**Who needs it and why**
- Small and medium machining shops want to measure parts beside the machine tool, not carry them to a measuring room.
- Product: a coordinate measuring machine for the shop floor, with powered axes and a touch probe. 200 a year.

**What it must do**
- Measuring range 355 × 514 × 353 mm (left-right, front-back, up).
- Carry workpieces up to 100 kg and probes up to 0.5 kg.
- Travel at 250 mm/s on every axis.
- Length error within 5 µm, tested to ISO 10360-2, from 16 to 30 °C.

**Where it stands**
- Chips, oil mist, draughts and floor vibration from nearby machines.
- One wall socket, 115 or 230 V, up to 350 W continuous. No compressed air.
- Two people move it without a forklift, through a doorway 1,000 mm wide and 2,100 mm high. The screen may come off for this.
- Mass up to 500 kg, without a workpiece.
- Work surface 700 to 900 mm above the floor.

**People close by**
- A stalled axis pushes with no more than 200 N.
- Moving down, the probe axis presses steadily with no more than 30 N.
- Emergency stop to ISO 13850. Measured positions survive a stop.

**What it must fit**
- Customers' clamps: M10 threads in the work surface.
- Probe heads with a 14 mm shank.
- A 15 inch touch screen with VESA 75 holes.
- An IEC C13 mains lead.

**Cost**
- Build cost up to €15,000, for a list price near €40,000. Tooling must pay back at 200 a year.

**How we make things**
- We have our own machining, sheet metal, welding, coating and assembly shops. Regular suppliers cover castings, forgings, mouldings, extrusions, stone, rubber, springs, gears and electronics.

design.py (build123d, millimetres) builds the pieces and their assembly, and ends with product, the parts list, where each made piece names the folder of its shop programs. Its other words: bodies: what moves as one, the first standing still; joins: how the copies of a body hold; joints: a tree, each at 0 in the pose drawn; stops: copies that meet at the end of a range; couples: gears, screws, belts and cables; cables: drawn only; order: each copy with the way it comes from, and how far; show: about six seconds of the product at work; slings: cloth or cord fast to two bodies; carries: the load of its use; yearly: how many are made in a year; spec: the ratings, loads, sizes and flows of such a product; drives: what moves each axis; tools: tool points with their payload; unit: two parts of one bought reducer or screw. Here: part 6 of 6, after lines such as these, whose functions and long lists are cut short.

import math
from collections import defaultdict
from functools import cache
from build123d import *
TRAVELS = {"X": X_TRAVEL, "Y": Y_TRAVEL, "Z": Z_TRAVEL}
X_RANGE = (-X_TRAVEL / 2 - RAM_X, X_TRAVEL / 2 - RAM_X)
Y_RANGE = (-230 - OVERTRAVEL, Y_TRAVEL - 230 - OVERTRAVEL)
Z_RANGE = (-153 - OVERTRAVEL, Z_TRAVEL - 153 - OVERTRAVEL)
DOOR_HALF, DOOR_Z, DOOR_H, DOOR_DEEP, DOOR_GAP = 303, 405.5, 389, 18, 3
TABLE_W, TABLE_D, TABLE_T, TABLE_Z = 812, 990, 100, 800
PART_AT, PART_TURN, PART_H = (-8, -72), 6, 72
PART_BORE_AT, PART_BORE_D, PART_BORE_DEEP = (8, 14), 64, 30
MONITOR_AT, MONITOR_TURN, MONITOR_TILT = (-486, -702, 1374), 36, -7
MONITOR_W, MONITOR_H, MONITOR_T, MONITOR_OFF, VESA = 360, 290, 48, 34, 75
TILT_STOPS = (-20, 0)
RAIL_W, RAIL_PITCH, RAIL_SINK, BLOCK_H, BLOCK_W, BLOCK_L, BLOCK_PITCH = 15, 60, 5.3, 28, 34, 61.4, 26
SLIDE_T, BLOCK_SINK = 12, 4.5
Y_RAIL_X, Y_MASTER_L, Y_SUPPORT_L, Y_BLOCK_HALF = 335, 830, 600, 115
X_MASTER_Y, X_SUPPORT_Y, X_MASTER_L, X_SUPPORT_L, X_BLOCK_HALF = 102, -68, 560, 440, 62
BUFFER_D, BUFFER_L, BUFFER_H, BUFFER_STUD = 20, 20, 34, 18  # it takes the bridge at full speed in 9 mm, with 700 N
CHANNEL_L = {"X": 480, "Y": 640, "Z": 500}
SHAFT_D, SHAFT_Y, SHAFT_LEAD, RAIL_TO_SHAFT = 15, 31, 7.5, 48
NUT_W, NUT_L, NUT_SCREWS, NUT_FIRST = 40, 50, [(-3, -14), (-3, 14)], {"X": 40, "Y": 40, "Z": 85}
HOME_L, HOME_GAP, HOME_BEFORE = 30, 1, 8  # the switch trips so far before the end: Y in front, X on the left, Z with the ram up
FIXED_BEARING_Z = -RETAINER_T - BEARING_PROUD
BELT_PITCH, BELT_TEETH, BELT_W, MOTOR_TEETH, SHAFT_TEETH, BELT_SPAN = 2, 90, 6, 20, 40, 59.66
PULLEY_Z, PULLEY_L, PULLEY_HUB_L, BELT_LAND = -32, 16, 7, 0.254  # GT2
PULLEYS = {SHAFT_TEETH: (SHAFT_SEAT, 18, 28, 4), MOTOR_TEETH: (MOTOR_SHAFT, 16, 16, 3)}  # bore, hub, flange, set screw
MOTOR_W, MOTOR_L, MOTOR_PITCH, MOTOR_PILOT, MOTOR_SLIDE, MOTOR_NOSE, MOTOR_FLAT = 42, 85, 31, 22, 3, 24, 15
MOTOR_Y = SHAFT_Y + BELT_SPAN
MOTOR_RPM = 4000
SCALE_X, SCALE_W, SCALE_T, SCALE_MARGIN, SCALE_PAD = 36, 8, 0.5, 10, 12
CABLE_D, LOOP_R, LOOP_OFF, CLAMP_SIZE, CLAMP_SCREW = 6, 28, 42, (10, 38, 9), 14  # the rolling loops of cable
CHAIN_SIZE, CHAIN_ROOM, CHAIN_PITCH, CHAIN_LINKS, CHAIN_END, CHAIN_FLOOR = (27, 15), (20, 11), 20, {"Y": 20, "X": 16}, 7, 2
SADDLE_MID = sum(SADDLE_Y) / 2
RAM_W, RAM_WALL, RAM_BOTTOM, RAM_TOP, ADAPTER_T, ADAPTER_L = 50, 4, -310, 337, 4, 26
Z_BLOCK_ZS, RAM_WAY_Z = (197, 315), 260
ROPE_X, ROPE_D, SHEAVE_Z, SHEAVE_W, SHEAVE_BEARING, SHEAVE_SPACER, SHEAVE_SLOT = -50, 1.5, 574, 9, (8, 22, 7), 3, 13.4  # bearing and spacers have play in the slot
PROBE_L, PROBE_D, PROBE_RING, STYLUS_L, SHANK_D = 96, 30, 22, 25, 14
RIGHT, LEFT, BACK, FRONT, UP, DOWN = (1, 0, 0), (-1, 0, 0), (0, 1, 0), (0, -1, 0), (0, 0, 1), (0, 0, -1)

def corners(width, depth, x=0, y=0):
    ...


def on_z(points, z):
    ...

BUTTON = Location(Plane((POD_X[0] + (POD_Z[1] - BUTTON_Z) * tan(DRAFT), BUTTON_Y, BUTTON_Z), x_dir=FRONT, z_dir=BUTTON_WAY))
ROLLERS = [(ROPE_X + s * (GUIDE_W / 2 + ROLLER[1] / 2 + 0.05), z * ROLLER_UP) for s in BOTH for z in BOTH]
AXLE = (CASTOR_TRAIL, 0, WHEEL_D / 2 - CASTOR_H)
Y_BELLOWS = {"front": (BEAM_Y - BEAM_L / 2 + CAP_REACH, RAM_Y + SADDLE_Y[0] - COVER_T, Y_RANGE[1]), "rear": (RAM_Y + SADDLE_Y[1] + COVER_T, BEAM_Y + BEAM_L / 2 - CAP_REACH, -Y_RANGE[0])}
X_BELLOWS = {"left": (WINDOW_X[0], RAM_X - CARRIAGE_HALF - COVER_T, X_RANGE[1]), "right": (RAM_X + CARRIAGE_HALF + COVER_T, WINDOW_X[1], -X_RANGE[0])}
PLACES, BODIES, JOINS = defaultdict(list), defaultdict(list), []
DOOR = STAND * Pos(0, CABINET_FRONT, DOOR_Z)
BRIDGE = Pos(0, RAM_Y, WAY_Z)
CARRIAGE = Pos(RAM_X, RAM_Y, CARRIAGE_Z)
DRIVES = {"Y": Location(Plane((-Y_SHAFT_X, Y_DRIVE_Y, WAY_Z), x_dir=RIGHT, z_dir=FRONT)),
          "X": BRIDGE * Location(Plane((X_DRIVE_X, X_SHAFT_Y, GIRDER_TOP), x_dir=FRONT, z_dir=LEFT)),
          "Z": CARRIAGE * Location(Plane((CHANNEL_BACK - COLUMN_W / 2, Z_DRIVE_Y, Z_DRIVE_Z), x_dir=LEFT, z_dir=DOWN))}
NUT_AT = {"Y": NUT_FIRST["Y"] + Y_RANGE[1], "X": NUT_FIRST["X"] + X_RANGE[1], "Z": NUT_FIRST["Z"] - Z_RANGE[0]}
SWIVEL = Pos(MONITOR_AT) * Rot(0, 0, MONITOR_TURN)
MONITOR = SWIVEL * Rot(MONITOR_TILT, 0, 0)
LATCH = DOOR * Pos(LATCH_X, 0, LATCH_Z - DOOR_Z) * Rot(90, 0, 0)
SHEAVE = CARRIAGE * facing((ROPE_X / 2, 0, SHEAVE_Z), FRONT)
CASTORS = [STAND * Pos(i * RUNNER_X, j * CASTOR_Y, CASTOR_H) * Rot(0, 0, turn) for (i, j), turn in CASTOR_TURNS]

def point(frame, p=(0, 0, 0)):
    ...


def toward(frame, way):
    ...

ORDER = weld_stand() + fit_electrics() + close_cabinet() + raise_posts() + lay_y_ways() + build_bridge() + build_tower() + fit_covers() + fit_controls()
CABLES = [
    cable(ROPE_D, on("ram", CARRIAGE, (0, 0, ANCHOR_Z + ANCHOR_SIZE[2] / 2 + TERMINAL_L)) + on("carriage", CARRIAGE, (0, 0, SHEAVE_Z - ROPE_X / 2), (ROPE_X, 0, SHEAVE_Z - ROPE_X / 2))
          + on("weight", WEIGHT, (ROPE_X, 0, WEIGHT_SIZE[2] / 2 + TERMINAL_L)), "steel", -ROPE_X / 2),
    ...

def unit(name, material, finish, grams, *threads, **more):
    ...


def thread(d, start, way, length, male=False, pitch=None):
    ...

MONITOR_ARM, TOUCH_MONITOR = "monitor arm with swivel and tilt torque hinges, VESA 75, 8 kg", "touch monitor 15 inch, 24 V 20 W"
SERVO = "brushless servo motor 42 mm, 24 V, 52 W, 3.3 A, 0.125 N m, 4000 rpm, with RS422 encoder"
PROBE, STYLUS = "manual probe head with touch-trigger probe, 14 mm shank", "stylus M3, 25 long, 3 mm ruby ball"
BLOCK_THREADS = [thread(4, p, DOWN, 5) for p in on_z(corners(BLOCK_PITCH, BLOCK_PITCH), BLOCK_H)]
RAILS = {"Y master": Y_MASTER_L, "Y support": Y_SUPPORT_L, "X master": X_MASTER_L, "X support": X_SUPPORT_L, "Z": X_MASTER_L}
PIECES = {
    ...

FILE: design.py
    "Part socket": unit("circular connector M8 A, 3 pins, panel, front mount, 60 V, 3 A", "brass, nickel plated", "nickel", 6, thread(10, (0, 0, 0), DOWN, 12, True, 0.75)),
    "Part socket nut": unit("thin panel nut M10 x 0.75, 12 across flats", "brass, nickel plated", "nickel", 1, thread(10, (0, 0, 0), UP, 2.5, False, 0.75)),
    "Monitor arm": unit(MONITOR_ARM, "steel", "black paint", 480),
    "Monitor yoke": unit(MONITOR_ARM, "steel", "black paint", 90),
    "Monitor plate": unit(MONITOR_ARM, "steel", "black paint", 260),
    "Monitor": unit(TOUCH_MONITOR, "ABS", "#2a2a2a plastic", 2900, *[thread(4, (x, -MONITOR_OFF, z), FRONT, 8) for x, z in corners(VESA, VESA)]),
    "Screen": unit(TOUCH_MONITOR, "glass", "#8fa9d6 plastic", 530),
    **{f"{name} rail": unit(f"profile rail and carriage 15, standard, {length} long, 11.4 kN", "bearing steel", "ground steel", round(1.45 * length)) for name, length in RAILS.items()},
    **{f"{name} block": unit(f"profile rail and carriage 15, standard, {length} long, 11.4 kN", "bearing steel", "ground steel", 180, *BLOCK_THREADS) for name, length in RAILS.items()},
    **{f"{axis} drive shaft": unit(f"rolling-ring drive (threadless lead screw) 15 x 7.5, 260 N, set to slip at 150 N, {length} long", "hardened shaft steel", "ground steel", round(1.39 * length + 18),
                                   thread(10, (0, 0, FIXED_BEARING_Z), DOWN, FIXED_BEARING_Z - PULLEY_Z - PULLEY_L, True, 1)) for axis, length in CHANNEL_L.items()},
    **{f"{axis} ring nut": unit(f"rolling-ring drive (threadless lead screw) 15 x 7.5, 260 N, set to slip at 150 N, {length} long", "aluminium", "aluminium", 230,
                                *[thread(4, (NUT_W / 2, y, z), LEFT, 8) for y, z in NUT_SCREWS]) for axis, length in CHANNEL_L.items()},
    "Motor": unit(SERVO, "steel", "black paint", 500, *[thread(3, p, UP, 4.5) for p in on_z(corners(MOTOR_PITCH, MOTOR_PITCH), 0)]),
    "Motor rotor": unit(SERVO, "steel", "steel", 14),
    **{name: unit(f"timing pulley GT2, {teeth} teeth, 6 mm belt, bore {PULLEYS[teeth][0]}", "aluminium 6061", "aluminium", grams,
                  *[thread(PULLEYS[teeth][3], Vector(way) * PULLEYS[teeth][0] / 2 + (0, 0, PULLEY_HUB_L / 2), way, (PULLEYS[teeth][1] - PULLEYS[teeth][0]) / 2) for way in (RIGHT, BACK)])
       for name, teeth, grams in (("Shaft pulley", SHAFT_TEETH, 14), ("Motor pulley", MOTOR_TEETH, 6))},
    "Timing belt": unit(f"timing belt round-tooth 2 mm, 6 wide, endless, {BELT_TEETH * BELT_PITCH} long, {BELT_TEETH} teeth", "rubber", "black rubber", 1.4, flexible=True),
    **{f"{axis} scale": unit(f"self-adhesive steel tape scale, 20 micron pitch, with reference mark, {travel + 2 * SCALE_MARGIN} long", "stainless steel", "brass", round(travel * 0.033)) for axis, travel in TRAVELS.items()},
    "Read head": unit("optical read head 5 V, 0.1 micron, RS422, with reference pulse", "aluminium", "black paint", 22),
    "Home switch": unit("inductive proximity switch M8 x 1, 24 V, PNP, flush, 2 mm on all metals (factor 1)", "stainless steel", "stainless steel", 12, thread(8, (0, 0, 0.5), UP, HOME_L - 4.5, True, 1)),
    "Temperature sensor": unit("surface temperature sensor, digital, 1-Wire, bus powered, 16 x 10 x 5", "aluminium", "aluminium", 3),
    "Buffer": unit("rubber buffer 20 x 20 M6, stud 18 mm, 76 N/mm", "rubber", "black rubber", 15, thread(6, (0, 0, 0), DOWN, BUFFER_STUD, True)),
    "Rope stud": unit("swaged stud terminal M5 for 1.5 mm wire rope", "stainless steel", "stainless steel", 5, thread(5, (0, 0, 0), DOWN, 10, True)),
    **{f"Y bellows {which}": unit(f"flat pleated way bellows 148 x 12, {end - start + more:g} open", "fabric", "#2b2b2d rubber", 110) for which, (start, end, more) in Y_BELLOWS.items()},

    **{f"X bellows {which}": unit(f"flat pleated way bellows 262 x 12, {end - start + more:g} open", "fabric", "#2b2b2d rubber", 95) for which, (start, end, more) in X_BELLOWS.items()},
    **{f"{axis} chain {end} end": unit(f"energy chain (cable carrier), 20 x 11 inside, bend radius {LOOP_R}, {links} links of {CHAIN_PITCH}, with end brackets", "pa6", "black plastic", 3)
       for axis, links in CHAIN_LINKS.items() for end in ("fixed", "moving")},
    "Harness coupling": unit("cable connector block, three keyed plug and socket pairs in a screw-down housing, 5 A", "pa6", "grey plastic", 55),
    "Probe head": unit(PROBE, "aluminium", "black paint", 170),
    "Probe ring": unit(PROBE, "stainless steel", "stainless steel", 15),
    "Probe module": unit(PROBE, "aluminium", "black paint", 22, thread(3, (0, 0, 0), UP, 5)),
    "Stylus": unit(STYLUS, "stainless steel", "stainless steel", 1, thread(3, (0, 0, 0), UP, 4, True)),
    "Ruby ball": unit(STYLUS, "ruby", "red glass", 0.06),
}


def hinge(name, on, frame, way=UP, at=(0, 0, 0), **more):
    return {"name": name, "type": "hinge", "on": on, "moves": name, "at": point(frame, at), "axis": toward(frame, way), **more}


def slide(name, on, moves, at, way, span):
    return {"name": name, "type": "slide", "on": on, "moves": moves, "at": at, "axis": list(way), "range": list(span)}


def ram_at(z):
    """The motor moves the counterweight, and the ram follows on the rope."""
    return {"weight": -z, "sheave": round(math.degrees(-2 * z / ROPE_X))}


AXES = {"Y": ("frame", "Y", 1), "X": ("bridge", "X", 2), "Z": ("carriage", "weight", 3)}  # what carries the drive, what its nut moves, and its copies' number
# The amplifier's current loop bounds the force: 2.4 A and 3.4 A x 0.038 N m/A x 2 x 0.95, less the nut's own 0.05 N m, on a lead of 7.5 give 103 N and 164 N.
# The bridge needs 69 N to speed up at 1 m/s2, and the wipers take up to 20 N. The nut is set to slip at 150 N, so no axis pushes harder, even if the current loop fails.
# On Z these forces act on the counterweight: the rope lifts the ram, and only its own 22 N take it down, so it can't be driven into the work or a hand.
# If the ram is held up, the motor's encoder and the scale disagree, and the controller stops Z at 1 mm of slack.
THRUST, PEAK_THRUST = 100, 150
SPEED = MOTOR_RPM / 60 * MOTOR_TEETH / SHAFT_TEETH * SHAFT_LEAD
TIP = point(CARRIAGE, (0, 0, RAM_BOTTOM - PROBE_L - STYLUS_L))
BORE = point(Pos(*PART_AT, TABLE_Z + PART_H) * Rot(0, 0, PART_TURN), (*PART_BORE_AT, 0))
OVER_BORE = {"X": round(BORE[0] - TIP[0], 1), "Y": round(BORE[1] - TIP[1], 1)}
TOUCH = PART_BORE_D / 2 - 1.7

product = {
    "name": "Shop floor coordinate measuring machine",
    "yearly": 200,
    "pieces": PIECES,
    "bodies": dict(BODIES),
    "joins": JOINS,
    "joints": [
        slide("Y", "frame", "bridge", point(BRIDGE, (-Y_RAIL_X, SADDLE_MID, BLOCK_H)), BACK, Y_RANGE),
        slide("X", "bridge", "carriage", point(CARRIAGE, (0, X_MASTER_Y, -SLIDE_T)), RIGHT, X_RANGE),
        slide("Z", "carriage", "ram", point(CARRIAGE, (0, RAM_W / 2, sum(Z_BLOCK_ZS) / 2)), UP, Z_RANGE),
        slide("weight", "carriage", "weight", point(DRIVES["Z"], (0, SHAFT_Y, NUT_AT["Z"])), UP, (-Z_RANGE[1], -Z_RANGE[0])),
        *[hinge(f"{axis} {part}", on, DRIVES[axis], at=(0, y, 0)) for axis, (on, _, _) in AXES.items() for part, y in (("shaft", SHAFT_Y), ("rotor", MOTOR_Y))],
        hinge("sheave", "carriage", SHEAVE),
        *[hinge(f"roller {k}", "weight", place) for k, place in enumerate(PLACES["Roller outer ring"], 1)],
        *[hinge(f"castor {k}", "frame", castor) for k, castor in enumerate(CASTORS, 1)],
        *[hinge(f"wheel {k}", f"castor {k}", castor, BACK, AXLE) for k, castor in enumerate(CASTORS, 1)],
        hinge("latch", "door", LATCH, range=[0, 90], holds_by=["Latch body-1", "Latch handle-1"]),
        hinge("door", "frame", DOOR, DOWN, (-DOOR_HALF, 0, 0), range=[0, 138], after={"latch": 90}, holds_by="hand"),
        hinge("monitor yoke", "frame", SWIVEL, range=[-60, 0], holds_by=["Monitor arm-1", "Monitor yoke-1"]),
        hinge("monitor", "monitor yoke", MONITOR, RIGHT, range=[stop - MONITOR_TILT for stop in TILT_STOPS], holds_by=["Monitor yoke-1", "Monitor plate-1"]),
        slide("stop button", "frame", "stop button", point(BUTTON), toward(BUTTON, DOWN), (0, 5)),
    ],
    "stops": [{"joint": joint, "at": at, "between": pair} for joint, at, pair in (
        ("Y", Y_RANGE[0], ["Left saddle-1", "Buffer-1"]), ("Y", Y_RANGE[1], ["Left saddle-1", "Buffer-2"]),
        ("X", X_RANGE[0], ["Carriage plate-1", "Buffer-3"]), ("X", X_RANGE[1], ["Carriage plate-1", "Buffer-4"]),
        ("Z", Z_RANGE[0], ["Buffer-6", "Carriage plate-1"]), ("Z", Z_RANGE[1], ["Striker-1", "Buffer-7"]),
        ("weight", -Z_RANGE[1], ["Counterweight-1", "Buffer-5"]), ("weight", -Z_RANGE[0], ["Counterweight-1", "Buffer-8"]),
        ("monitor", TILT_STOPS[0] - MONITOR_TILT, ["Dowel 4x24-1", "Monitor yoke-1"]))],
    "couples": [
        {"follows": "Z", "drive": "weight", "ratio": -1, "cable": True},
        *[{"follows": f"roller {k}", "drive": "weight", "between": [f"Roller outer ring-{k}", "Roller rail-1"], "friction": True} for k in range(1, len(ROLLERS) + 1)],
        *[{"follows": f"{axis} shaft", "drive": moved, "ratio": 360 / SHAFT_LEAD, "between": [f"{axis} drive shaft-1", f"{axis} ring nut-1"], "unit": True} for axis, (_, moved, _) in AXES.items()],
        *[{"follows": f"{axis} rotor", "drive": f"{axis} shaft", "between": [f"Motor pulley-{k}", f"Shaft pulley-{k}"], "belt": f"Timing belt-{k}"} for axis, (_, _, k) in AXES.items()],
    ],
    "drives": [{"joint": moved, "by": [f"Motor-{k}", f"Motor rotor-{k}"], "rated": THRUST, "peak": PEAK_THRUST, "speed": SPEED, "brake": False} for _, moved, k in AXES.values()],
    "tools": [{"on": "Stylus-1", "at": TIP, "payload_kg": 0.5}],  # the payload is a heavier probe head in the ram's adapter, not a load on the stylus
    "slings": [*[[f"Y bellows {which}-{k}", "frame", "bridge"] for which in Y_BELLOWS for k in (1, 2)], *[[f"X bellows {which}-1", "bridge", "carriage"] for which in X_BELLOWS]],
    "cables": CABLES,
    "order": ORDER,
    "carries": [{"on": ["Granite-1"], "newtons": 1000}],
    "show": [
        {"move": {"X": X_RANGE[1] - 10, "Y": Y_RANGE[1] - 20, **ram_at(Z_RANGE[1] - 20)}, "seconds": 1.5},
        {"move": {**OVER_BORE, **ram_at(0)}, "seconds": 1.5},
        {"move": ram_at(BORE[2] - TIP[2] - 12), "seconds": 0.7},
        *[{"move": {"X": round(OVER_BORE["X"] + i * TOUCH, 1), "Y": round(OVER_BORE["Y"] + j * TOUCH, 1)}, "seconds": 0.4} for i, j in ((1, 0), (-1, 0), (0, 1), (0, -1), (0, 0))],
        {"move": ram_at(0), "seconds": 0.6},
        {"move": {"X": 0, "Y": 0}, "seconds": 0.6},
    ],
    "spec": {"grams": 415000,
             "size": [None, None, 2020], "volts": 230, "watts": 350, "mates": [["Monitor plate-1", "VESA 75"], ["Table insert-1", "M10"]]},
}
